**Kick-off: lifting mobile robot for rack transport**

Our warehouse customers move goods in standing racks and want people out of that traffic. We need an autonomous mobile robot that drives under a rack, lifts it, carries it and sets it down. Plan for 300 a year.

**Load and lift**
- Payload 600 kg. Its centre lies within 50 mm of the deck's centre and up to 500 mm above the deck.
- Lift 60 mm, in at most 3 s.

**Where it must fit**
- The passage under a rack is 750 mm wide and 330 mm high.
- The robot may be 970 mm long and must turn on the spot in a 1,200 mm aisle.
- It may weigh 180 kg, the limit of the service hoist.

**Driving**
- At least 1.4 m/s with full load.
- It stops within 1.6 m when a person stands in its way. ISO 3691-4 applies, so people lying on the floor count too.
- Halls are dry and level, IP20. Expect hollows of 8 mm under a single wheel and door sills of 5 mm, which it may also meet from standstill.
- Racks carry a code under their middle. Floor codes mark the rack places.

**Power and service**
- An 8 h shift, with charging at a dock. The sites' chargers give 48 V.
- One person must be able to push an empty robot aside when its battery is flat.
- The battery must come out without lifting the robot.
- An emergency stop must be within reach at both ends.

How it drives, lifts, senses and is built is open, and so is the choice of suppliers.

## Design

**What the rack and the floor ask**

The payload weighs 5.9 kN and the deck with its frame about 0.2 kN, so the lift raises 6.1 kN. I budget 160 kg for the robot, 760 kg loaded. Accelerating at 1.1 m/s² takes 760 × 1.1 = 840 N. With 2% rolling resistance (150 N) the drives must push 990 N.

**Keeping the driven wheels on the floor**

1. *Two driven wheels in the middle, casters at the corners.* The robot then turns about its own centre. The corners of its contact edges sweep a circle of 1,067 mm.

2. *Rockers instead of sprung wheels.* At a friction of 0.5, a thrust of 990 N needs 2 kN on the driven wheels. Springs set for that would lift the empty robot, which weighs only 1.6 kN. So each side has a rocker that joins a driven wheel to a rear caster, and the front casters share a beam with a centre pin. The chassis rests on three pins. The rocker's pin lies 170 mm behind the wheel and 174 mm before the caster, so the wheel takes 174/344, or half, of the rocker's load, and grip grows with payload.

3. *Motors lengthwise.* A servo with brake and encoder is 171 mm long. In line with the axle, it would leave 198 − 171 = 27 mm for a gearbox before the robot's middle, and no room for a lift drive. A right-angle gearbox of 18:1 turns the motor along the rocker.
   - Speed: 3,000 / 18 = 167 rpm on a 180 mm wheel, 1.57 m/s.
   - Torque: 990 N × 0.09 m / 2 = 45 N m per wheel while accelerating. The motor gives 2.39 × 18 × 0.9 = 39 N m continuously and 116 N m at peak. Steady driving needs 7 N m.

4. *A gentle ramp.* With the load 50 mm behind centre and 500 mm over the raised deck, the payload alone would lift the front pin at 9.81 × 120 / 709 = 1.7 m/s². The drivers therefore ramp at 1.1 m/s² and limit a rolling wheel to 60 N m.

**Lifting 60 mm inside a 300 mm body**

5. *Knee links.* Four screw jacks would stand where casters and wheels need their room, and would have to stay in step. One scissor with 415 mm arms, starting 60 mm high, needs 6.1 × 410 / 60 = 42 kN along its slide. Knees of two 76 mm links, starting 53° from upright, need 2 × 6.1 × tan 53° = 16 kN, shared by two push rods.

6. *A crank drives them.* With a 30 mm throw it turns about 151° and stands near a dead centre at both ends, so the deck can't overrun. Two 364 mm drag links guide the deck and take the knees' thrust of about 8 kN; nothing slides.
   - Torque: 6.1 kN × 60 mm over 2.64 rad is 139 N m on average. I estimate a peak of 240 N m without friction and 300 N m with dry bushes. The servo and 240:1 worm gearbox give 1.91 × 240 × 0.7 = 320 N m.
   - Time: 12.5 rpm is 75°/s, so 2.0 s.
   - Bushes: those of the push rods carry most. With the load 50 mm to one side, one rod takes about 0.7 × 16 = 11 kN on 20 × 8.5 mm, or 65 MPa. PTFE-lined bronze takes that at this slow swing without grease.

7. *Deck.* An 8 mm aluminium plate weighs 12 kg; equally stiff steel would weigh 23 kg. Two steel beams, 10 × 40 mm, carry it. With the whole payload at mid-length and 50 mm to one side, a beam sees 4.1 kN × 415 / 4 / 2,667 mm³ = 160 MPa, under half of S355's yield. Lowered, the deck stands on four screws over posts of the bulkheads, which unloads the linkage.

**Seeing people and codes**

8. *Two 275° scanners at opposite corners* cover all sides. The casters fill the corners lower down, so the scanners look out between shell and deck, 238 to 252 mm above the floor. One camera looks up through a window in the deck, another down through the floor.

9. *Contact edges at both ends* stand 14 mm before the shell. The stop buttons sit in cups, 4 mm behind the edges' faces, so an upright flat obstacle meets the edge first.

**Power, cables and a dead robot**

10. A 48 V, 32 Ah pack slides out at the rear. Contacts in its door serve the dock, and a socket takes a cable. A small reserve supply feeds the brake release, so a flat robot can be pushed.

11. Power electronics stand in the bays before the wheels, control units in the front bay. Cables follow two bridges and the inner plates; motor leads cross to the rockers near their pivots, with slack. No cable goes to the deck. The hood's leads end in one plug.

**Making 300 a year**

- *Chassis, rockers, linkage:* mostly laser-cut S355, 6 and 10 mm thick. Tabs locate the main plates, and pivot bores are reamed in line after welding. Castings would need patterns for little gain at this volume.
- *Hood, panels, deck rims:* 5052 sheet, laser-cut, and bent or rolled where the shape asks for it.
- *Axles, hubs, carriers, pedestals:* turned, with the bearing seats of carriers and axles cut in one setting.
- *Linkage shafts and pivot pins:* hardened shafting, ground.
- *Bought:* servos, gearboxes, casters, treads, bearings, bushes, battery, drivers, scanners, cameras, contact edges, bellows.

**Order of assembly**

1. Weld, ream and coat the chassis; pin the caster beam.
2. Lower in the lift drive, push the crank shaft through, fit pedestals and cranks.
3. Add cameras, switchgear and floor units.
4. Lower in the knees; add drivers, bridges, drag links and deck frame.
5. Fit the control tray, button plate and scanners.
6. Raise each complete rocker from below, pin it from outside, close its cover.
7. Fit contact edges, hood, side panels, deck, battery and door.

For service, rockers and lift motor drop out below. With deck and battery door off, the hood lifts away after one plug and four screws.

**Check against the brief**

| Target | Verdict |
|---|---|
| 600 kg, off centre | To be tested: the crank's estimated 300 N m leaves little of 320 |
| 60 mm in 3 s | Stroke met; 2.0 s plus ramps, to be tested |
| Passage 750 × 330 | Met: 650 × 300 |
| Length 970 | Met: 870 |
| Aisle 1,200 | Met: 1,067 |
| 180 kg | 160 budgeted, to be weighed |
| 1.4 m/s | Met forward: 1.57; loaded reverse is held to 0.3 |
| Stop in 1.6 m | Braking takes 1.57² / 2.2 = 1.12 m; estimated 1.26 m with delays and 1.43 m after one fault; to be tested |
| ISO 3691-4 | Missed for people lying down: a body 200 mm high lies under the scanning plane. The robot must not be released until safety scanners look out well below 200 mm from two opposite corners, along both ends and both sides; casters and shell must be rearranged to make room for them. The model doesn't have this change yet: it still shows the scanners looking out 238 to 252 mm above the floor, with casters and shell arranged for that |
| Hollow of 8 mm | Met for hollows with gentle edges: rockers and caster beam each follow 20 mm |
| Sill of 5 mm | Missed from standstill: the front casters' 2.4 kN needs 2.4 × 0.63 = 1.5 kN, and the limited drives give 1.3. With the load at its foremost it takes even more thrust, and the corners have no room for wheels large enough. Before release the sills need flat ramps, unless you accept that the robot backs off from a sill and takes it with a run. Rolling square on at 0.3 m/s or more, to be tested |
| IP20 | Met standing on the floor; the wheel boxes are open below |
| Codes | Both cameras placed; reading to be tested |
| 8 h | To be tested: 1,536 Wh allows 192 W on average, of which the electronics take about 100. The other 92 W cover steady loaded driving, 150 N × 1.57 m/s = 236 W at the wheels, for under 40% of the shift; your duty cycle and charging breaks must be worked out before release |
| 48 V charging | 48 V pack, dock contacts and cable socket provided; to be tested |
| Pushing when flat | Release provided; to be tested |
| Battery removal | Met: door and pack, four screws each |
| Stops at both ends | One at each end, 190 mm above the floor; reach under an overhanging rack to be tested |

Trade-offs, with the hazards in bends and at the dock still open:
- Loaded, the robot reverses at 0.3 m/s at most, because braking then unloads the front.
- Loaded, bends are held to 0.4 m/s²; with the brakes closed, a wheel would lift at an estimated 0.55. Braking in a bend with the load at its worst place must confirm this before release, or the safety controller's limit must come down.
- The last 0.2 m into a dock is guarded by the contact edge alone, at 0.08 m/s. The robot should stand 8 mm after touching, and the first rigid part lies 9.8 mm behind the edge's face; travel and contact force must be measured before the scanners' field may be muted there.
- Edges of the rolled walls must be brushed by hand before rolling.

design.py (build123d, millimetres) builds the pieces and their assembly, and ends with product, the parts list, where each made piece names the folder of its shop programs. Its other words: bodies: what moves as one, the first standing still; joins: how the copies of a body hold; joints: a tree, each at 0 in the pose drawn; stops: copies that meet at the end of a range; loops: pins that close a linkage; couples: gears, screws, belts and cables; rolls: how it runs on the floor; cables: drawn only; order: each copy with the way it comes from, and how far; show: about six seconds of the product at work; along: threaded on before the wire is fixed; slings: cloth or cord fast to two bodies; carries: the load of its use; yearly: how many are made in a year; spec: the ratings, loads, sizes and flows of such a product; drives: what moves each axis; tools: tool points with their payload. Part 1 of 4:

FILE: design.py
"""Under-ride lifting mobile robot: 600 kg payload, 60 mm knee-link lift, differential drive on rockers.

x across, y along (the end with the grilles is at -y), z up. The deck is lowered.
"""
import math
from functools import cache

from build123d import *


SIDES = (1, -1)  # right, left
ENDS = (-1, 1)  # front, rear

# ---------------------------------------------------------------- Outside
HALF_W, HALF_L, CORNER_R = 321, 421, 50
CORNER_X, CORNER_Y = HALF_W - CORNER_R, HALF_L - CORNER_R
DECK_TOP, RIM_H, DECK_CHAMFER = 300, 42, 1
DECK_T, RIM_T = 8, 3
DECK_Z = DECK_TOP - DECK_T
DECK_SCREW_X, DECK_SCREW_Y, DECK_SCREW_SUNK = 222, 228, 1  # into the frame bars
DECK_SCREWS = [(s * DECK_SCREW_X, e * DECK_SCREW_Y) for e in ENDS for s in SIDES]
FIXTURE_HOLES = [(s * 260, y) for s in SIDES for y in (-315, 0, 315)]  # M6
RECESS_D, WINDOW_SUNK = 104, 3
WINDOW_T, SIGHT_D = 3, 92
SHELL_TOP = 232
SHELL_Z, WALL_T, TOP_T, TOP_ROUND = 62, 2, 3, 2
WALL_TOP = SHELL_TOP - TOP_T
SEAM_Y, SEAM_GAP, LEG_SCREW_Y = 270, 1, 280
END_SCREW_X, END_SCREW_Z = 142, 78  # their heads peep over the contact edge
END_SHOULDER, END_HEAD, END_SLOT, END_MOUTH = (5.5, 2.5), (8.5, 2.4), 6, 4  # DIN 923; they stay in, and the hood's open slots slide down behind their heads
SHELL_SCREW_Z, PANEL_SCREW_Y = (END_SCREW_Z, 212), (-250, -130, 130, 250)
PANEL_SCREWS = [(y, z) for y in PANEL_SCREW_Y for z in SHELL_SCREW_Z]
HOOD_PLAY, HOOD_HOLE, PAD_D = 2, 5.5, 7.1  # the hood clears the bands all round and meets only the standoffs of its screws
GRILLE_X, GRILLE_Z, GRILLE_HOLE, GRILLE_PITCH, GRILLE_RINGS = 137, 197, 2.5, 4.5, 3
GRILLE_BREAK = 0.2  # the brush takes less off the edges of such small holes
STOP_X, STOP_Z, STOP_D, STOP_OUT, PANEL_HOLE = 238, 190, 34, 24, 22.3  # 22 mm devices, IEC 60947-5-1
STOP_SUNK, STOP_CUP = 14, (38, 44)  # each stop button sits in a cup, so that the contact edge touches first
LAMP_X, LAMP_Z, LENS_H = 155, 138, 17
LAMP_Y, REAR_LAMP_X, LENS_T, LAMP_SLOT, STRIP_H, STRIP_T = 305, 218, 1, 12, 22, 2
DISPLAY_Z, DISPLAY_ARC, DISPLAY_R = (175, 223), 52, (10, 5)
SCANNER_Z, SCANNER_H, SCANNER_R, HOOD_R, SCANNER_HOLE = 174, 82, 44, 40, 86
SCANNER_TAPS = [(s * 22, e * 22) for s in SIDES for e in ENDS]
SCAN_WINDOW = (64, 78)  # above the scanner's foot; nothing on the top plate before the light bar's face reaches up to it
SCANNER_TURN = -45
LEVEL_POINTS = [(42, -33), (-33, 42), (-14, 84)]  # from the scanner's axis: three sprung screws level it, the last two through the top plate
LEVEL_T, LEVEL_EDGE, LEVEL_SPRING, KEY_HOLE = 6, 10, (6.4, 9.6, 11), 6  # each spring is 14.5 free and presses with 130 N; 2 each way tilts the scanner 2 degrees
NECK_X, NECK_Y, NECK_CUTS = 268, 357, (63, 35)  # corners cut at the scanner and opposite it
NECK_H, NECK_R, TAB_W, TAB_L, TAB_HOLE, RELIEF = 33, 2, 24, 19, 12, 2
FOLDS, FOLD_DEPTH, CUFF_T, GRIP = 3, 18, 1, 0.25  # a bellows closes the gap from the neck to the deck over the whole stroke
NECK_TAB_X, NECK_TAB_Y = 130, 150
BAR_L, BAR_X, BAR_H, BAR_R, BAR_CHAMFER = 430, 16, 24, 4, 1
BAR_W, BAR_FOOT, BAR_FOOT_T = 13, 46, 3  # its face lies in line with the scanner's axis, and only its flat foot before that
BAR_Y = CORNER_Y - BAR_W / 2
BAR_SCREWS, BAR_HOLE = [(s * 175, -399) for s in SIDES], 4  # wide for M3, as the acrylic grows more than the plate
BAR_POCKET = (394, 9, 12)
LIGHT_BOARD, BOARD_T, LIGHT_PLUG_X, LIGHT_WINDOW = (380, 8), 1.6, 170, (14, 9)
EDGE_L, EDGE_T, EDGE_Z, EDGE_H, EDGE_R = 650, 14, 42, 38, 24
EDGE_RAIL_L, EDGE_RAIL_Z, EDGE_LEAD_X, SLEEVE_D, EDGE_PLAY = 520, 52, 180, 6, 0.5
EDGE_RAIL_T = WALL_T + HOOD_PLAY  # the rail ends flush with the wall, so the edge can give by its whole depth
EDGE_RAIL = [(0, -5.5), (2, -5.5), (2, -6.2), (EDGE_RAIL_T, -5.5), (EDGE_RAIL_T, 5.5), (2, 6.2), (2, 5.5), (0, 5.5)]  # barbed section
EDGE_SCREW_X = (-205, -50, 50, 205)
PANEL_SPOTS = [(-294, 206), (-324, 206), (-354, 206), (-354, 174), (-324, 174)]  # power, reset, brake release, network, charging (y, z)
PANEL_X, PANEL_WINDOW = 308, (-370, -278, 156, 222)  # they stand on the chassis, behind a window in the hood's right side
PANEL_Z, PANEL_LEG, BUTTON_PLATE_SCREWS = (138, 174, 226), 56, [(262, 149), (288, 149)]  # foot, top of the leg, top
DOOR_X, DOOR_Z, DOOR_OPENING = 210, 84, (194, 88)  # the battery slides out at the rear
DOOR_SCREWS = [(s * 202, z) for s in SIDES for z in (104, 212)]
CONTACT_Z, CONTACT_BASE, CONTACT_SCREW_X, CONTACT_TAP = 116, (150, 48, 14), 68, 7  # the base lies behind the door
CONTACT_FIELD, CONTACT_PAD, CONTACT_X = (120, 38, 1), (46, 28, 2), 32  # the pads look through it, 11 behind the contact edge's face
ANTENNA_AT, ANTENNA, ANTENNA_BOSS = (20, 198), (50, 20, 1), 4  # (y, z): one in each side, well under the scanners' plane
ANTENNA_SIGHT, ANTENNA_WINDOW = (84, 30), (96, 42)

# ---------------------------------------------------------------- Chassis
FLOOR_Z, PLATE_T, LINK_T, THIN_T = 30, 6, 10, 3
FLOOR_TOP = FLOOR_Z + PLATE_T
RAIL_OUT = HALF_W - WALL_T
RAIL_X = RAIL_OUT - PLATE_T
BULK_Y, SPINE_X, SPINE_TOP, SPINE_EYE = 258, 94, 168, 22
BULK_OUT, SPINE_OUT = BULK_Y + PLATE_T, SPINE_X + PLATE_T
BULK_TOP = (182, 200)  # front, rear
REST_X, REST_Y, REST_Z, REST_W = 228, BULK_Y + PLATE_T / 2, 256, 24  # the lowered deck stands on two posts of each bulkhead
RESTS = [(s * REST_X, e * REST_Y) for e in ENDS for s in SIDES]
BAND_X, BAND_Y, BAND_H = RAIL_OUT - HOOD_PLAY, HALF_L - WALL_T - HOOD_PLAY, 52
NOSE_X, NOSE_Y, TAIL_X, RIB_TOP = 160, 392, 177, 74
HATCH_Y, COVER_GAP, COVER_HOLE = -140, 1, 7  # each drive comes out downward, past its cover
WELL_X, WELL_Y = (202, 276), (62, 108)  # the cover's opening, round the gearbox and round the wheel box
LUG, LUG_HOLE, LUG_LAP = (24, 36), 12, 8
COVER_SCREWS = [(x, HATCH_Y - LUG_LAP + LUG[1] - LUG_HOLE) for x in (170, 240)] + [(x, BULK_Y - LUG[1] + LUG_HOLE) for x in (226, 276)]
MOTOR_HATCH, MOTOR_COVER, MOTOR_COVER_Y = (130, 202), (166, 218), 155  # the lift motor comes out downward too
MOTOR_COVER_SCREWS = [(s * 75, e * 75) for s in SIDES for e in ENDS]
TENON_L, TENON_H, TENON_PLAY, SPINE_TENON_Y, BULK_TENON_X = 30, 5, 0.2, 200, 135
LEAD_IN, TIGHT = 0.5, 0.01  # chamfer of bores and shaft ends; interference of bearing seats and keys
EDGE_BREAK = 0.3  # on cut edges that a hand meets: milled on plates, covers and rims; drawn on the rolled walls and bands, which are brushed

# ---------------------------------------------------------------- Wheels and suspension
WHEEL_X, WHEEL_D, WHEEL_W, TYRE_BORE, WHEEL_RATIO = 240, 180, 50, 150, 18
AXLE_Z = WHEEL_D / 2
CASTER_X, CASTER_WHEEL_D, CASTER_PAIR_W = 240, 65, 56
CASTER_Y, CASTER_H, TRAIL, CASTER_PLATE, CASTER_PLATE_T = (-352, 344), 90, 22, (104, 84), 5
CASTER_HOLES = [(s * 40, e * 30) for s in SIDES for e in ENDS]  # 80 x 60 caster plate
CASTERS = [(s * CASTER_X, y) for y in CASTER_Y for s in SIDES]
PAD_TOP = CASTER_H + LINK_T
PIN_D, PIN_PLAY, BUSH_D, FLANGE_T, END_PLAY = 20, 0.05, 23, 1.5, 0.5  # wrapped bush 20 x 23 x 11.5
BUSH_R = 1.5  # radius under the bush's flange, ISO 3547-1; its seat is chamfered as much
PIVOT_Y, PIVOT_Z, WHEEL_TRAVEL, BOSS_D, BOSS_BORE, BOSS_EYE = 170, 151, 10, 36, 22, 26
ROCK = math.degrees(math.asin(WHEEL_TRAVEL / PIVOT_Y))
PIVOT_CHEEK, PIVOT_CHEEK_X = (46, 24, 38), RAIL_X - LINK_T  # before, behind and over the pin; it sinks the keeper into the rail
BOSS_X = SPINE_OUT + FLANGE_T + END_PLAY
ROCKER_BOSS_L = PIVOT_CHEEK_X - FLANGE_T - END_PLAY - BOSS_X
DRIVE_ARM_X, CASTER_ARM_X, ARM_T, ARM_NOTCH, NOTCH_Z = 198, 250, 15, 23, 150
CARRIER_X = DRIVE_ARM_X + LINK_T
ARCH_R, ARCH_W, ARCH_Z = WHEEL_D / 2 + 6, 62, 32  # the wheel box swings with its rocker, and its legs reach into the cover
BEAM_Z, TILT, BEAM_BOSS_L, BEAM_T, BEAM_NECK_R = 112, 2.5, 40, 20, 20
CHEEK_IN = BEAM_BOSS_L / 2 + FLANGE_T + END_PLAY
CHEEK_OUT = CHEEK_IN + LINK_T
BUFFER_D, BUFFER_H = 20, 20
NOSE_BUFFER_Y, TAIL_BUFFER_Y, BEAM_BUFFER_X = -122, 246, 135
COVER_BUFFERS, BEAM_BUFFERS = [(DRIVE_ARM_X + LINK_T / 2, NOSE_BUFFER_Y), (CASTER_ARM_X, TAIL_BUFFER_Y)], [(s * BEAM_BUFFER_X, CASTER_Y[0]) for s in SIDES]
BUFFERS = [(s * x, y) for x, y in COVER_BUFFERS for s in SIDES] + BEAM_BUFFERS
PIN_HEAD, PULLER_TAP, KEEPER_EDGE, KEEPER, KEEPER_HOLES = 5.5, 12, 6, (50, 22), [(-16, -18), (16, -18)]
ROCKER_PIN_L, BEAM_PIN_L = RAIL_X - SPINE_X + 1, 65
# Carrier, axle and hub, measured outward from the drive arm's face
SPIGOT_D, SPIGOT_L, CARRIER_D, CARRIER_T, BARREL_D, BARREL_L = 62, 14, 114, 8, 66, 34
CARRIER_HOLES = [(s * 34, e * 34) for s in SIDES for e in ENDS]
WHEEL_BEARING, BEARING_SEAT, SEAL, SEAL_OVER = (25, 52, 20.6), 26, (30, 42, 7), 0.3  # bearing 3205, seal DIN 3760
BEARING_Z = BEARING_SEAT - WHEEL_BEARING[2]
AXLE_D, AXLE_END, AXLE_FLANGE, AXLE_PILOT, AXLE_KEY, AXLE_KEY_Z = 20, -100, (35, 43), 6, (6, 6, 50), -55
AXLE_GROOVE, CARRIER_GROOVE, AXLE_KEYWAY, SLIP = 23.9, (55, 2.15), 3.5, 0.03  # DIN 471, DIN 472, DIN 6885; play of a sliding seat
HUB_WEB, HUB_RIM, HUB_PCD, HUB_SCREWS, BOND_GAP = 10, 7, 50, 8, 0.1
GEARBOX_W, GEARBOX_SQUARE, GEARBOX_NECK = 92, 100, 72
MOTOR_SQUARE, MOTOR_PCD, MOTOR_SPIGOT, MOTOR_SHAFT, MOTOR_FLANGE = 80, 90, 70, (19, 35), 8  # 80 mm servo flange
WHEEL_MOTOR_L, LIFT_MOTOR_L, BRAKE_L, ENCODER_L = 103, 93, 40, 28

# ---------------------------------------------------------------- Lift
STROKE, LINK_L, KNEE_ANGLE, LINK_Y, LOWER_Z = 60, 76, 53, (-197, 218), 160
EYE_R, LINK_W, ROD_W, COUPLING_W, TIE_D, TIE_WALL = 18, 26, 24, 18, 20, 2.5
VENT_D = 10  # each welded tie vents and drains through its two links
DRAG_L, ANCHOR_Z, DRAG_TIE = 364, 268, 245  # two drag links guide the deck and take the knees' thrust, 7.7 kN at most
HORN_Y, HORN_TOP = (-172, -116, -34), ANCHOR_Z + 20  # each spine rises to their anchor shaft: front edge, top and foot of the rear edge
CRANK_Y, CRANK_Z, THROW, ROD_L, LIFT_RATIO = -96, 158, 30, 287, 240
PITCH = LINK_T + 2  # plate, bush flange and play
LOWER_X, COUPLING_X, ROD_X, UPPER_X = (SPINE_OUT + 2 + k * PITCH for k in range(4))
CLIP_T, GROOVE_W, GROOVE_D, SHAFT_END = 1.2, 1.3, 19, 4.2  # DIN 471
LOWER_CLIP_X, UPPER_CLIP_X = (x + LINK_T + FLANGE_T + END_PLAY for x in (LOWER_X, UPPER_X))
CRANK_BEARING, BEARING_X, LIP_BORE = (30, 62, 16), 74, 55  # bearing 6206
PEDESTAL_D, PEDESTAL_T, PEDESTAL_SPIGOT, PEDESTAL_PCD = 100, 4, 72, 86
SHIM_T, CRANK_T, CRANK_ARM, CRANK_HUB_R, CRANK_BOSS_R, CRANK_TIP_R = 1.2, 33, 18, 24, 23.5, 17
CRANK_X = BEARING_X + CRANK_BEARING[2] + SHIM_T
CLAMP_TOP, CLAMP_Y, CLAMP_SLIT, CLAMP_SCREW_L = 32, 23.5, 2, 40  # the hub is slit and clamped over its key
CRANK_THREAD, CRANK_SEAT, CRANK_HEAD, UNDERCUT = 12, 4, (27, 10), (9.4, 2.7)  # the crank pin and its undercut
CRANK_SHAFT_D, CRANK_SHAFT_HALF, SLEEVE = 35, 124, (35.5, 42)
CRANK_KEY, CRANK_KEYWAY, WORM_KEY, WORM_KEYWAY, HUB_KEYWAY = (8, 7, 32), 4, (10, 8, 90), 5, 3.3  # DIN 6885
SPACER_BORE, SPACER_PLAY = 20.5, 0.1
SPACER_L = PITCH + END_PLAY - 2 * SPACER_PLAY  # faced to suit its gap; by the drag links the deck then shifts 0.7 to each side at most
WORM_DROP, WORM_BOX, WORM_SUMP, WORM_NECK, WORM_HUB = 75, (112, 86), 116, 145, (50, 120)
TORQUE_ARM_L, TORQUE_RING, TORQUE_PCD, TORQUE_BUSH = 166, (56, 124), 95, (40, 20)  # the gearbox rides on the crank shaft
FRAME_BAR, FRAME_BEAM_H = (480, 35, 20), 40
REST_THREAD, REST_SCREW_L, REST_HEAD, REST_NUT = 10, 25, (16, 6.4), 5  # ISO 4017, ISO 4035; set and locked with the crank at 0, so that the push rods are slack
REST_LUG_Z = DECK_Z - (FRAME_BAR[2] + LINK_T) / 2
# The right coupling rod covers each switch's whole face, down and up; with all side play the gap is 1 to 3.6, and the switch is sure to 4.8
SWITCH_AT, SWITCH_D, SWITCH_L, SWITCH_GAP = [(-158, 205), (-104, 237)], 12, 34, 2

# ---------------------------------------------------------------- Electrics
BATTERY, BATTERY_Z, BATTERY_EAR_T, BATTERY_NICHE = (350, 140, 133), 90, 4, (46, 64, 22)
BATTERY_SCREWS = [(s * 183, z) for s in SIDES for z in (140, 186)]
SHEET_T, TRAY_Z, TRAY_X, TRAY_Y, TRAY_FLANGE, TRAY_SCREWS = 2, 150, 196, 394, (165, 173), [(x, 164) for x in (-145, -50, 50, 145)]
UNIT_Y, COMPUTER_X, BOARD_X, SAFETY_X = -336, -110, 36, 146
COMPUTER, SAFETY, MOTION_BOARD, STANDOFF_H, STANDOFF_D, EAR = (140, 100, 30), (96, 84, 30), (116, 96), 8, 4.2, 6
COMPUTER_HOLES = [(s * (COMPUTER[0] / 2 + EAR), e * 35) for s in SIDES for e in ENDS]
BOARD_HOLES = [(s * (MOTION_BOARD[0] / 2 - 5), e * (MOTION_BOARD[1] / 2 - 5)) for s in SIDES for e in ENDS]
PLUG_ROWS = {  # the motion board's sockets, row by row from the left
    36: ("supply", "left driver", "battery", "inertial sensor", "lift driver", "right driver"),
    -36: ("computer", "lamps", "power button", "safety")}
PLUG_PITCH = 16
BOARD_PLUGS = {name: ((k - 2.5) * PLUG_PITCH, y) for y, row in PLUG_ROWS.items() for k, name in enumerate(row)}
HOOD_SOCKET, HOOD_SOCKET_XY, TRAY_WING = (40, 60, 18), (222, -326), 244  # on a wing of the tray
HOOD_PLUG, HOOD_PLUG_Y = (16, 40, 28), 10  # all of the hood's leads end in it; it stands free under the top plate's opening
# The power electrics stand in the two bays before the wheels: drivers on the right, switchgear on the left
BAY_Y, MOUNT_T, MOUNT_X = (-254, -154), 6, (106, 310)
MOUNT_SCREWS = [(114, -246), (114, -162), (305, -221), (305, -187)]
DRIVER, DRIVER_X, DRIVER_Y = (32, 110, 88), 244, (-170, -204, -238)  # right wheel, left wheel, lift
RESISTOR, PRECHARGE, CONVERTER = (48, 66, 26), (30, 50, 16), (50, 76, 70)
BAY_UNIT_Y, RESISTOR_X, PRECHARGE_X, CONVERTER_X = -204, 148, -126, -178
POWER_X, POWER_FOOT, POWER_Z, POWER_SCREWS = -241, 30, (60, 152), [(-221, y) for y in (-242, -203, -164)]
DIN_Y, DIN_Z, DIN_SCREW, DIN_DEPTH, DIN_HALF = -183, 130, 45, 70, 41  # top-hat rail EN 60715
CLAMP_W, FUSES_W, DEVICE_W, TOGGLE, TOGGLE_WINDOW = 7.5, 24, 35, (28, 8, 7), (32, 26)
DIN_WIDTHS = [CLAMP_W, FUSES_W, DEVICE_W, DEVICE_W, DEVICE_W, CLAMP_W]  # from the front: fuses, breaker and two contactors between end clamps
DIN_L = sum(DIN_WIDTHS)
DEVICE_Y = [DIN_Y + sum(DIN_WIDTHS[:k]) + (w - DIN_L) / 2 for k, w in enumerate(DIN_WIDTHS)]
BRIDGE_X, BRIDGE_Z, BRIDGE_W, BRIDGE_LEG, BRIDGE_SCREW_Z = 178, BULK_TOP[0], 40, 22, 168
BRACKET_TABS, BRACKET_LEG, BRACKET_SCREWS = [(-313, -266), (-234, -202)], 30, [(-290, 137), (-216, 137)]  # at the rear a caster arm passes between the tabs
BRACKET_Z = SCANNER_Z - LEVEL_T - LEVEL_SPRING[2]
CAMERA, CAMERA_LENS, CAMERA_HOLES = (60, 40, 30), 5, [(-24, 0), (24, 0)]
SHELVES = [(14, 173), (-220, 139)]  # (y, z) of the camera plates: one lens lies 92 under the deck's top, the other 100 over the ground
SHELF_T, SHELF_LEG, SHELF_SCREWS = 4, 38, [(e * 10, -26) for e in ENDS]
FLOOR_SIGHT, FLOOR_WINDOW = (100, 56), (112, 68)
IMU_AT, IMU = (128, -298), (36, 36, 18)
RESERVE, RESERVE_Y, RELEASE_RELAY, RELEASE_XY = (44, 130, 44), -292, (36, 44, 44), (-128, -302)  # on the floor, under the tray
CHARGE_RELAY, CHARGE_RELAY_XZ, CHARGE_FUSES, CHARGE_FUSES_XZ = (34, 44, 44), (-286, 156), (40, 50, 24), (-216, 158)  # on the rear bulkhead, beside the battery
GUARD_X, GUARD_L, GUARD_T, GUARD_H = 278, 64, 1.5, 8  # edge guards where cables cross the bulkheads
CLINCH = {3: (4.2, 6.3, 1.5), 4: (5.4, 7.9, 2)}  # hole, body and height of a clinch nut
CLINCH_D = CLINCH[4][0]
CLEAR = {3: 3.4, 4: 4.5, 5: 5.5, 6: 6.6, 8: 9}  # clearance holes, ISO 273
SINK = 2.24  # head of ISO 10642 over its thread


def polar(radius, degrees):
    return radius * math.cos(math.radians(degrees)), radius * math.sin(math.radians(degrees))


def ring_of(diameter, count, start=45):
    return [polar(diameter / 2, start + k * 360 / count) for k in range(count)]


def moved_to(x, y, points):
    return [(x + u, y + v) for u, v in points]


def ears(size):
    """The two screws of a unit, one beyond each end."""
    return [(0, e * (size[1] / 2 + EAR)) for e in ENDS]


def crosswise(points):
    """The same points of a unit that is turned a quarter."""
    return [(v, u) for u, v in points]


def arm_angle(root, arm, far, reach):
    """The angle, from +y toward +z, of an arm about root whose tip lies reach from the far point."""
    span = math.dist(root, far)
    return math.degrees(math.atan2(far[1] - root[1], far[0] - root[0]) + math.acos((span**2 + arm**2 - reach**2) / (2 * span * arm)))


def drag_angle(lift):
    return math.degrees(math.asin((UPPER_Z + lift - ANCHOR_Z) / DRAG_L))


def knee(lift):
    """The rear knee at that lift."""
    upper = moved_to(*ANCHOR_AT, [polar(DRAG_L, drag_angle(lift))])[0]
    return moved_to(*LOWER_AT[1], [polar(LINK_L, arm_angle(LOWER_AT[1], LINK_L, upper, LINK_L))])[0]


def crank_angle(lift):
    return arm_angle((CRANK_Y, CRANK_Z), THROW, knee(lift), ROD_L)


def foot_z(pivot_z, reach, swing):
    """Height of a foot that meets its buffer, reach from the pivot, after that swing."""
    drop, a = pivot_z - FLOOR_TOP - BUFFER_H, math.radians(swing)
    return pivot_z - drop * math.cos(a) + (reach + BUFFER_D / 2) * math.sin(a)


KNEE_RISE, KNEE_AHEAD = polar(LINK_L, KNEE_ANGLE)
UPPER_Z = LOWER_Z + 2 * KNEE_RISE
LOWER_AT = [(y, LOWER_Z) for y in LINK_Y]
KNEE_AT = moved_to(-KNEE_AHEAD, KNEE_RISE, LOWER_AT)
UPPER_AT = [(y, UPPER_Z) for y in LINK_Y]
ANCHOR_AT = (LINK_Y[1] - polar(DRAG_L, drag_angle(0))[0], ANCHOR_Z)
FIXED_AT = [*LOWER_AT, ANCHOR_AT]  # the three shafts that lie in the spines
TORQUE_AT = (CRANK_Y + TORQUE_ARM_L, CRANK_Z)
CRANK_ANGLE, CRANK_TURN = crank_angle(0), crank_angle(0) - crank_angle(STROKE)
CRANK_PIN = moved_to(CRANK_Y, CRANK_Z, [polar(THROW, CRANK_ANGLE)])[0]
ROD_ANGLE = math.degrees(math.atan2(KNEE_AT[1][1] - CRANK_PIN[1], KNEE_AT[1][0] - CRANK_PIN[0]))
MOTOR_HOLES = ring_of(MOTOR_PCD, 4)
SHELF_HOLES = [p for at in SHELVES for p in moved_to(*at, SHELF_SCREWS)]
PIVOT_KEEPER_HOLES = crosswise(KEEPER_HOLES)  # the keeper lies before its pin
DRIVER_TAPS = [(DRIVER_X + v, y) for y in DRIVER_Y for _, v in ears(DRIVER)] + moved_to(RESISTOR_X, BAY_UNIT_Y, ears(RESISTOR))
FLOOR_UNIT_TAPS = [
    *moved_to(*IMU_AT, ears(IMU)), *moved_to(CONVERTER_X, BAY_UNIT_Y, ears(CONVERTER)), *moved_to(PRECHARGE_X, BAY_UNIT_Y, ears(PRECHARGE)), *POWER_SCREWS,
    *moved_to(0, RESERVE_Y, crosswise(ears(RESERVE))), *moved_to(*RELEASE_XY, ears(RELEASE_RELAY))]
CHARGE_TAPS = moved_to(*CHARGE_RELAY_XZ, ears(CHARGE_RELAY)) + moved_to(*CHARGE_FUSES_XZ, ears(CHARGE_FUSES))
NECK_SCREWS = [(s * NECK_TAB_X, TAB_HOLE - NECK_Y) for s in SIDES] + [(s * (NECK_X - TAB_HOLE), -NECK_TAB_Y) for s in SIDES]
TRAY_NUTS = moved_to(COMPUTER_X, UNIT_Y, COMPUTER_HOLES) + moved_to(SAFETY_X, UNIT_Y, ears(SAFETY)) + moved_to(*HOOD_SOCKET_XY, ears(HOOD_SOCKET))
BAND_NUTS = [(x, EDGE_RAIL_Z) for x in EDGE_SCREW_X]
LEVEL_SCREWS = moved_to(-CORNER_X, -CORNER_Y, LEVEL_POINTS)
CLAMP_SEAT = Pos(CRANK_HUB_R, CLAMP_Y, CRANK_T - CRANK_ARM / 2) * Rot(0, 90, 0)
LOW = (Align.CENTER, Align.CENTER, Align.MIN)
HIGH = (Align.CENTER, Align.CENTER, Align.MAX)


# ================================================================ Features that recur
def holes(points, diameter):
    """Round holes in the open sketch."""
    with Locations(*points):
        Circle(diameter / 2, mode=Mode.SUBTRACT)


def panel(u0, u1, v0, v1, radius=0, mode=Mode.ADD):
    """A rectangle between these limits in the open sketch."""
    with Locations(((u0 + u1) / 2, (v0 + v1) / 2)):
        if radius:
            RectangleRounded(abs(u1 - u0), abs(v1 - v0), radius, mode=mode)
        else:
            Rectangle(abs(u1 - u0), abs(v1 - v0), mode=mode)


def window(u0, u1, v0, v1, radius=12):
    panel(u0, u1, v0, v1, radius, Mode.SUBTRACT)


def rounded_outline(corners):
    """A polygon of (u, v) or (u, v, radius) corners, as a sketch."""
    turn = sum(a[0] * b[1] - b[0] * a[1] for a, b in zip(corners, corners[1:] + corners[:1]))
    with BuildSketch() as outline:
        Polygon(*[c[:2] for c in (corners if turn > 0 else corners[::-1])], align=None)
        for u, v, *radius in corners:
            if radius:
                fillet(outline.vertices().sort_by_distance((u, v, 0))[0], radius[0])
    return outline.sketch


def both_sides(corners):
    """The right half of an outline, completed about u = 0."""
    return corners + [(-c[0], *c[1:]) for c in corners[::-1] if c[0]]


def mouths(part, diameter):
    """The edges of all bores or rounds of that diameter."""
    return part.edges().filter_by(GeomType.CIRCLE).filter_by(lambda e: e.is_closed and abs(2 * e.radius - diameter) < 0.005)


def break_edges(edges, size):
    """Along a sheet's faces, not across its thickness; size 0 leaves them as they are cut."""
    if size:
        chamfer([e for e in edges if e.length > THIN_T + 0.01], size)


def turned(profile):
    """A body of revolution about z from (diameter, z) or (diameter, z, radius) corners."""
    with BuildPart() as body:
        with BuildSketch(Plane.XZ):
            add(rounded_outline([(d / 2, *rest) for d, *rest in profile]))
        revolve(axis=Axis.Z)
    return body.part


def u_section(half_w, half_l, radius, t, open_y):
    """Plan of a strip that runs round the front corners and ends at y = -open_y."""
    with BuildSketch() as section:
        RectangleRounded(2 * half_w, 2 * half_l, radius)
        RectangleRounded(2 * (half_w - t), 2 * (half_l - t), radius - t, mode=Mode.SUBTRACT)
        panel(-half_w, half_w, -open_y, half_l, mode=Mode.SUBTRACT)
    return section.sketch


def angle_section(t, reach, leg):
    """Section of a sheet bent at one thickness of radius: its heel at the origin, reach along u, leg along v."""
    u, v = math.copysign(t, reach), math.copysign(t, leg)
    return rounded_outline([(0, 0, 2 * t), (reach, 0), (reach, v), (u, v, t), (u, leg), (0, leg)])


def tenons(at):
    for e in ENDS:
        panel(e * at - TENON_L / 2, e * at + TENON_L / 2, FLOOR_TOP - TENON_H, FLOOR_TOP)


# ================================================================ Chassis weldment
def make_floor():
    with BuildPart() as floor:
        with BuildSketch():
            add(rounded_outline(both_sides([
                (NOSE_X, -NOSE_Y, 15), (NOSE_X, -BULK_OUT, 35), (RAIL_X, -BULK_OUT), (RAIL_X, HATCH_Y), (SPINE_OUT, HATCH_Y, 14),
                (SPINE_OUT, BULK_Y, 14), (TAIL_X, BULK_Y), (TAIL_X, BAND_Y)])))
            for s in SIDES:
                with Locations(*[(s * (SPINE_X + PLATE_T / 2), e * SPINE_TENON_Y) for e in ENDS]):
                    Rectangle(PLATE_T + TENON_PLAY, TENON_L + TENON_PLAY, mode=Mode.SUBTRACT)
                with Locations(*[(s * BULK_TENON_X, e * (BULK_Y + PLATE_T / 2)) for e in ENDS]):
                    Rectangle(TENON_L + TENON_PLAY, PLATE_T + TENON_PLAY, mode=Mode.SUBTRACT)
            with Locations((0, MOTOR_COVER_Y)):
                RectangleRounded(*MOTOR_HATCH, 6, mode=Mode.SUBTRACT)
            with Locations((0, SHELVES[1][0])):
                RectangleRounded(*FLOOR_SIGHT, 6, mode=Mode.SUBTRACT)
            holes(FLOOR_UNIT_TAPS + MOUNT_SCREWS + moved_to(0, MOTOR_COVER_Y, MOTOR_COVER_SCREWS), 4)
            holes(BEAM_BUFFERS, 6)
        extrude(amount=PLATE_T)
    return floor.part


def make_floor_window():
    with BuildPart() as pane:
        with BuildSketch():
            RectangleRounded(*FLOOR_WINDOW, 6)
        extrude(amount=WINDOW_T)
    return pane.part


def make_cover_lug():
    """Its welded end lies toward +y."""
    with BuildPart() as lug:
        with BuildSketch():
            root = LUG[1] - LUG_HOLE
            add(rounded_outline(both_sides([(LUG[0] / 2, -LUG_HOLE, 6), (LUG[0] / 2, root)])))
            holes([(0, 0)], 6)
        extrude(amount=LINK_T)
    return lug.part


def make_drive_cover():
    """The right one; turned over, it fits the left. It carries the rocker's buffers."""
    x0, x1, y0, y1 = SPINE_OUT + COVER_GAP, RAIL_X - COVER_GAP, HATCH_Y + COVER_GAP, BULK_Y - COVER_GAP
    with BuildPart() as cover:
        with BuildSketch():
            well = [(x0, WELL_Y[0], 4), (WELL_X[0], WELL_Y[0], 4), (WELL_X[0], WELL_Y[1], 4), (WELL_X[1], WELL_Y[1], 4)]
            add(rounded_outline([(x0, y0, 13), (x1, y0, 4), (x1, y1, 4), (x0, y1, 13), *well, *[(x, -y, r) for x, y, r in well[::-1]]]))
            holes(COVER_SCREWS, COVER_HOLE)
            holes(COVER_BUFFERS, 6)
        extrude(amount=PLATE_T)
    return cover.part


def make_motor_cover():
    with BuildPart() as cover:
        with BuildSketch():
            RectangleRounded(*MOTOR_COVER, 8)
            holes(MOTOR_COVER_SCREWS, CLEAR[4])
        extrude(amount=SHEET_T)
    return cover.part


def make_side_rail():
    """Its openings let tools straight through to what lies behind."""
    with BuildPart() as rail:
        with BuildSketch():
            panel(-BULK_OUT, BULK_OUT, FLOOR_Z, WALL_TOP)
            window(-248, -150, 92, 184)  # switchgear, front lower shaft, floor camera's screws
            window(CRANK_Y - 40, CRANK_Y + 40, CRANK_Z - 40, CRANK_Z + 40, 8)  # crank shaft, press sleeve, pedestal screws, crank pin
            window(-42, 42, 54, 164, 20)  # hub screws, deck camera's screws
            with Locations(ANTENNA_AT):
                RectangleRounded(*ANTENNA_SIGHT, 6, mode=Mode.SUBTRACT)
            window(PIVOT_Y - 37, PIVOT_Y + 14, PIVOT_Z - 28, PIVOT_Z + 28, 4)  # rocker pin and keeper
            window(146, 234, 54, 98)
            holes([LOWER_AT[1]], 38)
            holes([TORQUE_AT], 30)
            holes(PANEL_SCREWS, 4)
        extrude(amount=PLATE_T)
    return rail.part


def make_pivot_cheek():
    """About the rocker pin."""
    before, behind, half = PIVOT_CHEEK
    with BuildPart() as cheek:
        with BuildSketch():
            panel(-before, behind, -half, half, 8)
            holes([(0, 0)], PIN_D)
            holes(PIVOT_KEEPER_HOLES, 5)
        extrude(amount=LINK_T)
        chamfer(mouths(cheek, PIN_D), LEAD_IN)
    return cheek.part


def make_spine():
    (front, top, foot), pins, step = HORN_Y, [(PIVOT_Y, PIVOT_Z), TORQUE_AT], LOWER_Z + SPINE_EYE
    with BuildPart() as spine:
        with BuildSketch():
            add(rounded_outline([
                (-BULK_Y, FLOOR_TOP), (BULK_Y, FLOOR_TOP), (BULK_Y, SPINE_TOP), (foot, SPINE_TOP, 30), (top, HORN_TOP, 20),
                (front, HORN_TOP, 20), (front, step, 10), (LINK_Y[0], step), (LINK_Y[0], SPINE_TOP), (-BULK_Y, SPINE_TOP)]))
            tenons(SPINE_TENON_Y)
            with Locations(*LOWER_AT, *pins):
                Circle(SPINE_EYE)
            for limits in ((-244, -150, 52, 96), (-18, 96, 54, 122), (116, 240, 54, 116)):
                window(*limits)
            holes(FIXED_AT + pins, PIN_D)
            holes([(CRANK_Y, CRANK_Z)], PEDESTAL_SPIGOT)
            holes(moved_to(CRANK_Y, CRANK_Z, ring_of(PEDESTAL_PCD, 4)), 5)
            holes(SHELF_HOLES, CLEAR[4])
            holes(SWITCH_AT, SWITCH_D)  # M12 x 1
        extrude(amount=PLATE_T)
        chamfer(mouths(spine, PIN_D) + mouths(spine, PEDESTAL_SPIGOT), LEAD_IN)
    return spine.part


def bulkhead(top, taps, notched, unit_taps=()):
    """Its outer face is on top. The caster arms pass up into the notches; the two posts carry the lowered deck."""
    inner, outer = REST_X - REST_W / 2, REST_X + REST_W / 2
    with BuildPart() as plate:
        with BuildSketch():
            add(rounded_outline(both_sides([(RAIL_X, FLOOR_TOP), (RAIL_X, top), (outer, top, 4), (outer, REST_Z, 2), (inner, REST_Z, 2), (inner, top, 4)])))
            tenons(BULK_TENON_X)
            window(-40, 40, 76, 116, 18)
            for s in SIDES:
                window(s * 140, s * 190, 76, 122, 20)
                window(s * (270 if notched else 258), s * 302, 48, 122)
                if notched:
                    window(s * CASTER_ARM_X - ARM_NOTCH / 2, s * CASTER_ARM_X + ARM_NOTCH / 2, 0, NOTCH_Z, 10)
            holes(BRACKET_SCREWS + taps, 6)
            if unit_taps:
                holes(unit_taps, 4)
        extrude(amount=PLATE_T)
        with Locations(*[(s * BRIDGE_X, BRIDGE_SCREW_Z, PLATE_T) for s in SIDES]):
            CounterSinkHole(CLEAR[4] / 2, 4 * SINK / 2, counter_sink_angle=90)
    return plate.part


def make_front_bulkhead():
    return bulkhead(BULK_TOP[0], TRAY_SCREWS + BUTTON_PLATE_SCREWS, False)


def make_rear_bulkhead():
    return bulkhead(BULK_TOP[1], BATTERY_SCREWS, True, [(-x, z) for x, z in CHARGE_TAPS])


def make_battery_runner():
    tip = BAND_Y - THIN_T
    with BuildPart() as runner:
        with BuildSketch():
            add(rounded_outline([(BULK_OUT, FLOOR_TOP), (tip, FLOOR_TOP), (tip, BATTERY_Z - 3), (tip - 12, BATTERY_Z), (BULK_OUT, BATTERY_Z)]))
            window(BULK_OUT + 18, tip - 22, FLOOR_TOP + 12, BATTERY_Z - 14)
        extrude(amount=PLATE_T)
    return runner.part


def make_nose_rib():
    tip = THIN_T - BAND_Y
    with BuildPart() as rib:
        with BuildSketch():
            add(rounded_outline([(-BULK_OUT, FLOOR_TOP), (-BULK_OUT, 130), (-BULK_OUT - 12, 130, 5), (CASTER_Y[0] + CHEEK_OUT + 6, RIB_TOP, 15), (tip, RIB_TOP), (tip, FLOOR_TOP)]))
        extrude(amount=PLATE_T)
    return rib.part


def make_beam_cheek():
    with BuildPart() as cheek:
        with BuildSketch():
            add(rounded_outline(both_sides([(SPINE_X, FLOOR_TOP), (SPINE_X, RIB_TOP), (52, RIB_TOP, 15), (17, BEAM_Z + 22, 16)])))
            holes([(0, BEAM_Z)], PIN_D)
            holes(moved_to(0, BEAM_Z, KEEPER_HOLES), 5)
        extrude(amount=LINK_T)
        chamfer(mouths(cheek, PIN_D), LEAD_IN)
    return cheek.part


def make_base_band(edge=EDGE_BREAK):
    with BuildPart() as band:
        extrude(Plane.XY.offset(FLOOR_TOP) * u_section(BAND_X, BAND_Y, CORNER_R - WALL_T - HOOD_PLAY, THIN_T, BULK_OUT), amount=BAND_H)
        break_edges(band.edges().filter_by(Plane.XY), edge)
        with BuildSketch(Plane.XZ.offset(BAND_Y)):
            with Locations(*BAND_NUTS):
                Circle(CLINCH_D / 2)
            with Locations(*[(s * END_SCREW_X, END_SCREW_Z) for s in SIDES]):
                Circle(PAD_D / 2)
            with Locations((EDGE_LEAD_X, EDGE_RAIL_Z)):
                Circle(SLEEVE_D / 2 + 0.2)
        extrude(amount=-THIN_T, mode=Mode.SUBTRACT)
        with BuildSketch(Plane.YZ):
            with Locations((-LEG_SCREW_Y, END_SCREW_Z)):
                Circle(PAD_D / 2)
        extrude(amount=BAND_X, both=True, mode=Mode.SUBTRACT)
    return band.part


# ================================================================ Rockers and caster beam
def pivot_boss(length, bore):
    with BuildPart() as boss:
        Cylinder(BOSS_D / 2, length, align=LOW)
        Cylinder(bore / 2, length, align=LOW, mode=Mode.SUBTRACT)
        with Locations((0, 0, LINK_T / 2 + 0.5), (0, 0, length - LINK_T / 2 - 0.5)):
            Cylinder(BUSH_D / 2, LINK_T + 1, mode=Mode.SUBTRACT)
        chamfer(mouths(boss, BOSS_D), LEAD_IN)
        seats = mouths(boss, BUSH_D).sort_by(Axis.Z)
        chamfer([seats[0], seats[-1]], BUSH_R)
    return boss.part


def make_rocker_boss():
    return pivot_boss(ROCKER_BOSS_L, BOSS_BORE)


def make_beam_boss():
    return pivot_boss(BEAM_BOSS_L, BUSH_D)


def make_drive_arm():
    foot, half = foot_z(PIVOT_Z, PIVOT_Y - NOSE_BUFFER_Y, ROCK), GEARBOX_SQUARE / 2
    tip = NOSE_BUFFER_Y - 16
    with BuildPart() as arm:
        with BuildSketch():
            add(rounded_outline([
                (tip, foot, 2), (-half, foot, 8), (-half, AXLE_Z - half, 14), (half, AXLE_Z - half, 14), (half, AXLE_Z + 8, 25),
                (PIVOT_Y + BOSS_EYE, PIVOT_Z - BOSS_EYE + 4, 18), (PIVOT_Y + BOSS_EYE, PIVOT_Z + BOSS_EYE, 22),
                (PIVOT_Y - 14, PIVOT_Z + BOSS_EYE, 30), (20, AXLE_Z + half, 40), (-half, AXLE_Z + half, 14), (-half, foot + 30, 12), (tip, foot + 16, 4)]))
            holes([(0, AXLE_Z)], SPIGOT_D)
            holes(moved_to(0, AXLE_Z, CARRIER_HOLES), CLEAR[8])
            holes([(PIVOT_Y, PIVOT_Z)], BOSS_D + 0.3)
        extrude(amount=LINK_T)
        chamfer(mouths(arm, SPIGOT_D), LEAD_IN)
    return arm.part


def make_wheel_wall():
    """The wheel box's inner side, open below round the carrier."""
    outer, gap = ARCH_R + SHEET_T, CARRIER_D / 2 + 1
    with BuildPart() as wall:
        with BuildSketch():
            add(rounded_outline(both_sides([(outer, ARCH_Z), (outer, AXLE_Z + outer, WHEEL_D / 2)])))
            holes([(0, AXLE_Z)], 2 * gap)
            panel(-gap, gap, ARCH_Z, AXLE_Z, mode=Mode.SUBTRACT)
        extrude(amount=SHEET_T)
    return wall.part


def make_wheel_arch():
    outer = ARCH_R + SHEET_T
    with BuildPart() as arch:
        with BuildSketch():
            add(rounded_outline(both_sides([(ARCH_R, AXLE_Z + ARCH_R, WHEEL_D / 2 - SHEET_T), (ARCH_R, ARCH_Z), (outer, ARCH_Z), (outer, AXLE_Z + outer, WHEEL_D / 2)])))
        extrude(amount=ARCH_W)
    return arch.part


def make_caster_arm():
    foot, tail = foot_z(PIVOT_Z, TAIL_BUFFER_Y - PIVOT_Y, ROCK), CASTER_Y[1] + CASTER_PLATE[1] / 2 - 8
    with BuildPart() as arm:
        with BuildSketch():
            add(rounded_outline([
                (PIVOT_Y - BOSS_EYE, PIVOT_Z - BOSS_EYE, 20), (TAIL_BUFFER_Y - 16, PAD_TOP - 6, 10), (TAIL_BUFFER_Y - 12, foot, 3),
                (TAIL_BUFFER_Y + 22, foot, 3), (TAIL_BUFFER_Y + 22, PAD_TOP, 6), (tail, PAD_TOP), (tail, PAD_TOP + 16, 6),
                (BULK_Y, PAD_TOP + 34, 40), (PIVOT_Y + BOSS_EYE + 4, LOWER_Z - 12, 12), (PIVOT_Y + BOSS_EYE - 2, PIVOT_Z + BOSS_EYE, 20), (PIVOT_Y - BOSS_EYE, PIVOT_Z + BOSS_EYE, 22)]))
            holes([(PIVOT_Y, PIVOT_Z)], BOSS_D + 0.3)
        extrude(amount=ARM_T)
    return arm.part


def make_caster_beam():
    foot, tip = foot_z(BEAM_Z, BEAM_BUFFER_X, TILT), CASTER_X + CASTER_PLATE[0] / 2 - 8
    with BuildPart() as beam:
        with BuildSketch():
            add(rounded_outline(both_sides([
                (BEAM_BUFFER_X - 16, BEAM_Z - 27, BEAM_NECK_R), (BEAM_BUFFER_X - 12, foot, 3), (BEAM_BUFFER_X + 18, foot, 3), (BEAM_BUFFER_X + 24, PAD_TOP, BEAM_NECK_R),
                (tip, PAD_TOP), (tip, PAD_TOP + 24, 6), (30, BEAM_Z + 27, 60)])))
            holes([(0, BEAM_Z)], BOSS_D + 0.3)
        extrude(amount=BEAM_T)
    return beam.part


def make_caster_pad():
    with BuildPart() as pad:
        with BuildSketch():
            RectangleRounded(*CASTER_PLATE, 12)
            holes(CASTER_HOLES, 8)
        extrude(amount=LINK_T)
    return pad.part


def pivot_pin(length):
    """z = 0 is the face that the keeper lies on."""
    with BuildPart() as pin:
        with Locations((0, 0, -PIN_HEAD)):
            Cylinder((PIN_D - PIN_PLAY) / 2, length + PIN_HEAD, align=LOW)
        chamfer(pin.edges().filter_by(GeomType.CIRCLE), 1)
        with Locations((0, -KEEPER_EDGE - 5, -THIN_T / 2)):
            Box(PIN_D, 10, THIN_T + 0.2, mode=Mode.SUBTRACT)
        with Locations((0, 0, -PIN_HEAD)):  # M6 for a puller
            Cylinder(3, PULLER_TAP, align=LOW, mode=Mode.SUBTRACT)
            Cylinder(2.5, PULLER_TAP + 3, align=LOW, mode=Mode.SUBTRACT)
    return pin.part


def make_rocker_pin():
    return pivot_pin(ROCKER_PIN_L)


def make_beam_pin():
    return pivot_pin(BEAM_PIN_L)


def make_keeper():
    with BuildPart() as keeper:
        with BuildSketch():
            panel(-KEEPER[0] / 2, KEEPER[0] / 2, -KEEPER_EDGE - 0.1, -KEEPER_EDGE - KEEPER[1], 3)
            holes(KEEPER_HOLES, CLEAR[5])
        extrude(amount=THIN_T)
    return keeper.part


# ================================================================ Wheel bearing and hub
def make_wheel_carrier():
    bore, c = WHEEL_BEARING[1] - TIGHT, LEAD_IN
    with BuildPart() as carrier:
        add(turned([
            (bore + 2 * c, -SPIGOT_L), (SPIGOT_D - 0.04 - 2 * c, -SPIGOT_L), (SPIGOT_D - 0.04, c - SPIGOT_L), (SPIGOT_D - 0.04, 0), (CARRIER_D, 0),
            (CARRIER_D, CARRIER_T), (BARREL_D, CARRIER_T), (BARREL_D, BARREL_L - c), (BARREL_D - 2 * c, BARREL_L),
            (SEAL[1] + 2 * c, BARREL_L), (SEAL[1], BARREL_L - c), (SEAL[1], BEARING_SEAT), (bore, BEARING_SEAT), (bore, c - SPIGOT_L)]))
        with Locations((0, 0, BEARING_Z)):  # groove to DIN 472
            Cylinder(CARRIER_GROOVE[0] / 2, CARRIER_GROOVE[1], align=HIGH, mode=Mode.SUBTRACT)
        with Locations(*[(x, y, CARRIER_T) for x, y in CARRIER_HOLES]):
            Hole(CLEAR[8] / 2)
    return carrier.part

def make_axle():
    seat, land, c, (f0, f1) = WHEEL_BEARING[0] + TIGHT, SEAL[0], LEAD_IN, AXLE_FLANGE
    stem, groove = AXLE_D - SLIP, AXLE_GROOVE
    with BuildPart() as axle:
        add(turned([
            (0, AXLE_END), (stem - 2, AXLE_END), (stem, AXLE_END + 1), (stem, 0), (seat - 2, 0), (seat, 1),
            (seat, BEARING_Z - GROOVE_W), (groove, BEARING_Z - GROOVE_W), (groove, BEARING_Z), (seat, BEARING_Z), (seat, BEARING_SEAT),
            (land - 2 * c, BEARING_SEAT), (land, BEARING_SEAT + c), (land, f0), (BARREL_D, f0), (BARREL_D, f1),
            (land - SLIP, f1), (land - SLIP, f1 + AXLE_PILOT - c), (land - SLIP - 2 * c, f1 + AXLE_PILOT), (0, f1 + AXLE_PILOT)]))
        with BuildSketch(Plane.YZ.offset(AXLE_D / 2 - AXLE_KEYWAY)):
            with Locations((0, AXLE_KEY_Z)):
                SlotOverall(AXLE_KEY[2], AXLE_KEY[0] - TIGHT, rotation=90)
        extrude(amount=5, mode=Mode.SUBTRACT)
        with Locations(*[(x, y, f1) for x, y in ring_of(HUB_PCD, HUB_SCREWS, 0)]):
            Hole(3, f1 - f0)
    return axle.part


HUB_Z = WHEEL_X - WHEEL_W / 2 - CARRIER_X


def make_wheel_hub():
    z0, z1, web, rim, bore = HUB_Z, HUB_Z + WHEEL_W, AXLE_FLANGE[1], TYRE_BORE - 2 * HUB_RIM, SEAL[0]
    with BuildPart() as hub:
        add(turned([
            (rim, z0 - 2), (TYRE_BORE + 4, z0 - 2), (TYRE_BORE + 4, z0), (TYRE_BORE - BOND_GAP, z0), (TYRE_BORE - BOND_GAP, z1 - 1), (TYRE_BORE - 2, z1), (rim, z1),
            (rim, web + HUB_WEB), (bore, web + HUB_WEB), (bore, web + LEAD_IN), (bore + 2 * LEAD_IN, web), (rim, web)]))
        with Locations(*[(x, y, web + HUB_WEB) for x, y in ring_of(HUB_PCD, HUB_SCREWS, 0)]):
            Hole(CLEAR[6] / 2)
    return hub.part


# ================================================================ Lift
def make_pedestal():
    """z = 0 is the spine's outer face. It takes its bearing on the bench and goes in from outside."""
    bore, c, spigot, mouth = CRANK_BEARING[1] - TIGHT, LEAD_IN, PEDESTAL_SPIGOT - 0.04, BEARING_X - SPINE_OUT
    lip = mouth + CRANK_BEARING[2]
    with BuildPart() as pedestal:
        add(turned([
            (LIP_BORE, PEDESTAL_T), (PEDESTAL_D, PEDESTAL_T), (PEDESTAL_D, 0), (spigot, 0), (spigot, mouth + c), (spigot - 2 * c, mouth),
            (bore + 2 * c, mouth), (bore, mouth + c), (bore, lip), (LIP_BORE, lip)]))
        with Locations(*[(x, y, PEDESTAL_T) for x, y in ring_of(PEDESTAL_PCD, 4)]):
            CounterSinkHole(CLEAR[5] / 2, 5 * SINK / 2, counter_sink_angle=90)
    return pedestal.part


def make_crank_shaft():
    """It slides through the gearbox; the bearings are pressed on up to its shoulders."""
    d, half, c, lip = CRANK_BEARING[0], CRANK_SHAFT_HALF, LEAD_IN, BEARING_X + CRANK_BEARING[2]
    middle, seat, end = CRANK_SHAFT_D - SLIP, d + TIGHT, d - SLIP
    steps = [(middle, BEARING_X - c), (middle - 2 * c, BEARING_X), (seat, BEARING_X), (seat, lip), (end, lip + c), (end, half - 1), (end - 2, half), (0, half)]
    with BuildPart() as shaft:
        add(turned(steps + [(across, -z) for across, z in steps[::-1]]))
        with BuildSketch(Plane.YZ.offset(CRANK_SHAFT_D / 2 - WORM_KEYWAY)):
            SlotOverall(WORM_KEY[2], WORM_KEY[0] - TIGHT, rotation=90)
        with BuildSketch(Plane.YZ.offset(d / 2 - CRANK_KEYWAY)):
            with Locations((0, half), (0, -half)):
                SlotOverall(2 * CRANK_KEY[2], CRANK_KEY[0] - TIGHT, rotation=90)
        extrude(amount=WORM_KEYWAY + 1, mode=Mode.SUBTRACT)
    return shaft.part


def make_shaft_sleeve():
    """It keeps the gearbox in the middle of the crank shaft."""
    return ring(*SLEEVE, BEARING_X - WORM_HUB[1] / 2 - END_PLAY)


def crank_plan():
    r = CRANK_HUB_R
    lean = math.degrees(math.acos((r - CRANK_TIP_R) / THROW))
    tip = moved_to(-THROW, 0, [polar(CRANK_TIP_R, 145), polar(CRANK_TIP_R, 180 + lean)])
    shoulder = tip[0][0] + (CLAMP_TOP - tip[0][1]) * math.tan(math.radians(35))
    with BuildSketch() as plan:
        Circle(r)
        with Locations((-THROW, 0)):
            Circle(CRANK_TIP_R)
        add(rounded_outline([(r, 0), (r, CLAMP_TOP, 2), (shoulder, CLAMP_TOP, 12), *tip, polar(r, 180 + lean)]))
    return plan.sketch


def make_crank():
    """Its pin lies toward -x, its key toward +x and its slit toward +y; the hub's boss reaches into the pedestal."""
    bore = CRANK_BEARING[0]
    with BuildPart() as crank:
        Cylinder(CRANK_BOSS_R, CRANK_T - CRANK_ARM, align=LOW)
        extrude(Plane.XY.offset(CRANK_T) * crank_plan(), amount=-CRANK_ARM)
        with Locations((0, 0, CRANK_T)):
            Hole(bore / 2)
        with Locations((-THROW, 0, CRANK_T)):
            CounterBoreHole(CRANK_THREAD / 2, PIN_D / 2, CRANK_SEAT)
        chamfer(mouths(crank, bore), LEAD_IN)
        Box(bore / 2 + HUB_KEYWAY, CRANK_KEY[0], CRANK_T, align=(Align.MIN, Align.CENTER, Align.MIN), mode=Mode.SUBTRACT)
        with Locations(CLAMP_SEAT):
            Hole(CLEAR[8] / 2, CRANK_HUB_R)
            Hole(4, CLAMP_SCREW_L + 2)
            Hole(3.4, CLAMP_SCREW_L + 5)
        Box(CLAMP_SLIT, CLAMP_TOP, CRANK_T, align=(Align.CENTER, Align.MIN, Align.MIN), mode=Mode.SUBTRACT)
    return crank.part


def make_crank_pin():
    """z = 0 is the crank's outer face. The shank sits in the crank and takes the shear; the thread only holds it there."""
    d, foot, (neck, width), (across, height) = PIN_D - PIN_PLAY, -CRANK_SEAT, UNDERCUT, CRANK_HEAD
    lead = (CRANK_THREAD - neck) / 2
    with BuildPart() as pin:
        add(turned([
            (0, -CRANK_ARM), (neck, -CRANK_ARM), (CRANK_THREAD, lead - CRANK_ARM), (CRANK_THREAD, foot - width), (neck, foot - width), (neck, foot),
            (d - 2 * LEAD_IN, foot), (d, foot + LEAD_IN), (d, PITCH), (0, PITCH)]))
        with BuildSketch(Plane.XY.offset(PITCH)):
            RegularPolygon(across / 2, 6, major_radius=False)
        extrude(amount=height)
    return pin.part


def make_torque_arm():
    """About the crank shaft."""
    (bore, outside), eye = TORQUE_RING, TORQUE_BUSH[0] / 2 + LINK_T
    with BuildPart() as arm:
        with BuildSketch() as outline:
            Circle(outside / 2)
            panel(0, TORQUE_ARM_L, -LINK_W / 2 - 5, LINK_W / 2 + 5)
            with Locations((TORQUE_ARM_L, 0)):
                Circle(eye)
            fillet(outline.vertices().filter_by(lambda v: abs(v.Y) > LINK_W / 2), 30)
            holes([(0, 0)], bore)
            holes(ring_of(TORQUE_PCD, 4) + [(TORQUE_ARM_L - 2 * eye + 15, 0)], CLEAR[8])
            holes([(TORQUE_ARM_L, 0)], TORQUE_BUSH[0])
        extrude(amount=LINK_T)
        chamfer(mouths(arm, TORQUE_BUSH[0]), LEAD_IN)
    return arm.part


def eye_bar(length, width, tie_at=0):
    with BuildPart() as bar:
        with BuildSketch() as outline:
            panel(0, length, -width / 2, width / 2)
            with Locations((0, 0), (length, 0)):
                Circle(EYE_R)
            fillet(outline.vertices().filter_by(lambda v: abs(abs(v.Y) - width / 2) < 0.01), 20)
            holes([(0, 0), (length, 0)], BUSH_D)
            if tie_at:
                holes([(tie_at, 0)], VENT_D)
        extrude(amount=LINK_T)
        chamfer(mouths(bar, BUSH_D), BUSH_R)
    return bar.part


def make_link():
    return eye_bar(LINK_L, LINK_W, tie_at=LINK_L / 2)


def make_push_rod():
    return eye_bar(ROD_L, ROD_W)


def make_coupling_rod():
    return eye_bar(LINK_Y[1] - LINK_Y[0], COUPLING_W)


def make_drag_link():
    return eye_bar(DRAG_L, ROD_W, tie_at=DRAG_TIE)


def tie(length):
    with BuildPart() as tube:
        Cylinder(TIE_D / 2, length)
        Hole(TIE_D / 2 - TIE_WALL)
    return tube.part


def make_lower_tie():
    return tie(2 * LOWER_X)


def make_upper_tie():
    return tie(2 * UPPER_X)


def grooved_shaft(clip_x):
    with BuildPart() as shaft:
        Cylinder((PIN_D - PIN_PLAY) / 2, 2 * (clip_x + SHAFT_END))
        chamfer(shaft.edges().filter_by(GeomType.CIRCLE), 1)
        with BuildSketch(*[Plane.XY.offset(s * (clip_x + GROOVE_W / 2)) for s in SIDES]):
            Circle(PIN_D / 2)
            Circle(GROOVE_D / 2, mode=Mode.SUBTRACT)
        extrude(amount=GROOVE_W / 2, both=True, mode=Mode.SUBTRACT)
    return shaft.part


def make_lower_shaft():
    return grooved_shaft(LOWER_CLIP_X)


def make_cross_shaft():
    return grooved_shaft(UPPER_CLIP_X)


def make_torque_pin():
    return grooved_shaft(SPINE_OUT + END_PLAY)


def make_knee_spacer():
    """Two fill the front knee; two lie between the drag links and the frame, and guide the deck sideways."""
    with BuildPart() as spacer:
        Cylinder(15, SPACER_L, align=LOW)
        Hole(SPACER_BORE / 2)
    return spacer.part


def make_frame_beam():
    """The frame bars lie in the notches at its ends."""
    inner, outer, seat = DECK_SCREW_Y - FRAME_BAR[1] / 2, DECK_SCREW_Y + FRAME_BAR[1] / 2, DECK_Z - FRAME_BAR[2]
    (front, rear), belly, lug = LINK_Y, DECK_Z - FRAME_BEAM_H, UPPER_Z - PIN_D
    with BuildPart() as beam:
        with BuildSketch():
            add(rounded_outline([
                (-inner, DECK_Z), (-inner, seat), (-outer, seat), (-outer, seat - 10, 5), (front - 12, lug, 20), (front + 16, lug, 16), (front + 30, belly, 10),
                (rear - 28, belly, 10), (rear - 14, lug, 16), (outer, lug, 20), (outer, seat), (inner, seat), (inner, DECK_Z)]))
            holes(UPPER_AT, PIN_D)
        extrude(amount=LINK_T)
        chamfer(mouths(beam, PIN_D), LEAD_IN)
    return beam.part


def make_frame_bar():
    with BuildPart() as bar:
        Box(*FRAME_BAR, align=HIGH)
        with Locations(*[(s * DECK_SCREW_X, 0) for s in SIDES]):
            Hole(3)
    return bar.part


def make_rest_lug():
    """About its screw; its welded end lies toward -y."""
    with BuildPart() as lug:
        with BuildSketch():
            add(rounded_outline(both_sides([(REST_W / 2, DECK_SCREW_Y + FRAME_BAR[1] / 2 - REST_Y), (REST_W / 2, 1.5 * REST_THREAD, 8)])))
            holes([(0, 0)], REST_THREAD)
        extrude(amount=LINK_T)
    return lug.part


# ================================================================ Deck
def make_deck_plate():
    with BuildPart() as deck:
        with BuildSketch():
            RectangleRounded(2 * HALF_W, 2 * HALF_L, CORNER_R)
        extrude(amount=DECK_T)
        chamfer(deck.edges().group_by(Axis.Z)[-1], DECK_CHAMFER)
        with Locations((0, 0, DECK_T)):
            CounterBoreHole(SIGHT_D / 2, RECESS_D / 2, WINDOW_SUNK + WINDOW_T)
        with Locations(*[(x, y, DECK_T) for x, y in DECK_SCREWS]):
            CounterSinkHole(CLEAR[6] / 2, 6 * SINK / 2 + DECK_SCREW_SUNK, counter_sink_angle=90)
        with Locations(*[(x, y, DECK_T) for x, y in FIXTURE_HOLES]):
            Hole(3)
    return deck.part


def make_deck_rim():
    with BuildPart() as rim:
        extrude(u_section(HALF_W, HALF_L, CORNER_R, RIM_T, 0), amount=RIM_H - DECK_T)
    return rim.part


def make_deck_window():
    with BuildPart() as pane:
        Cylinder(RECESS_D / 2 - 0.3, WINDOW_T, align=LOW)
    return pane.part
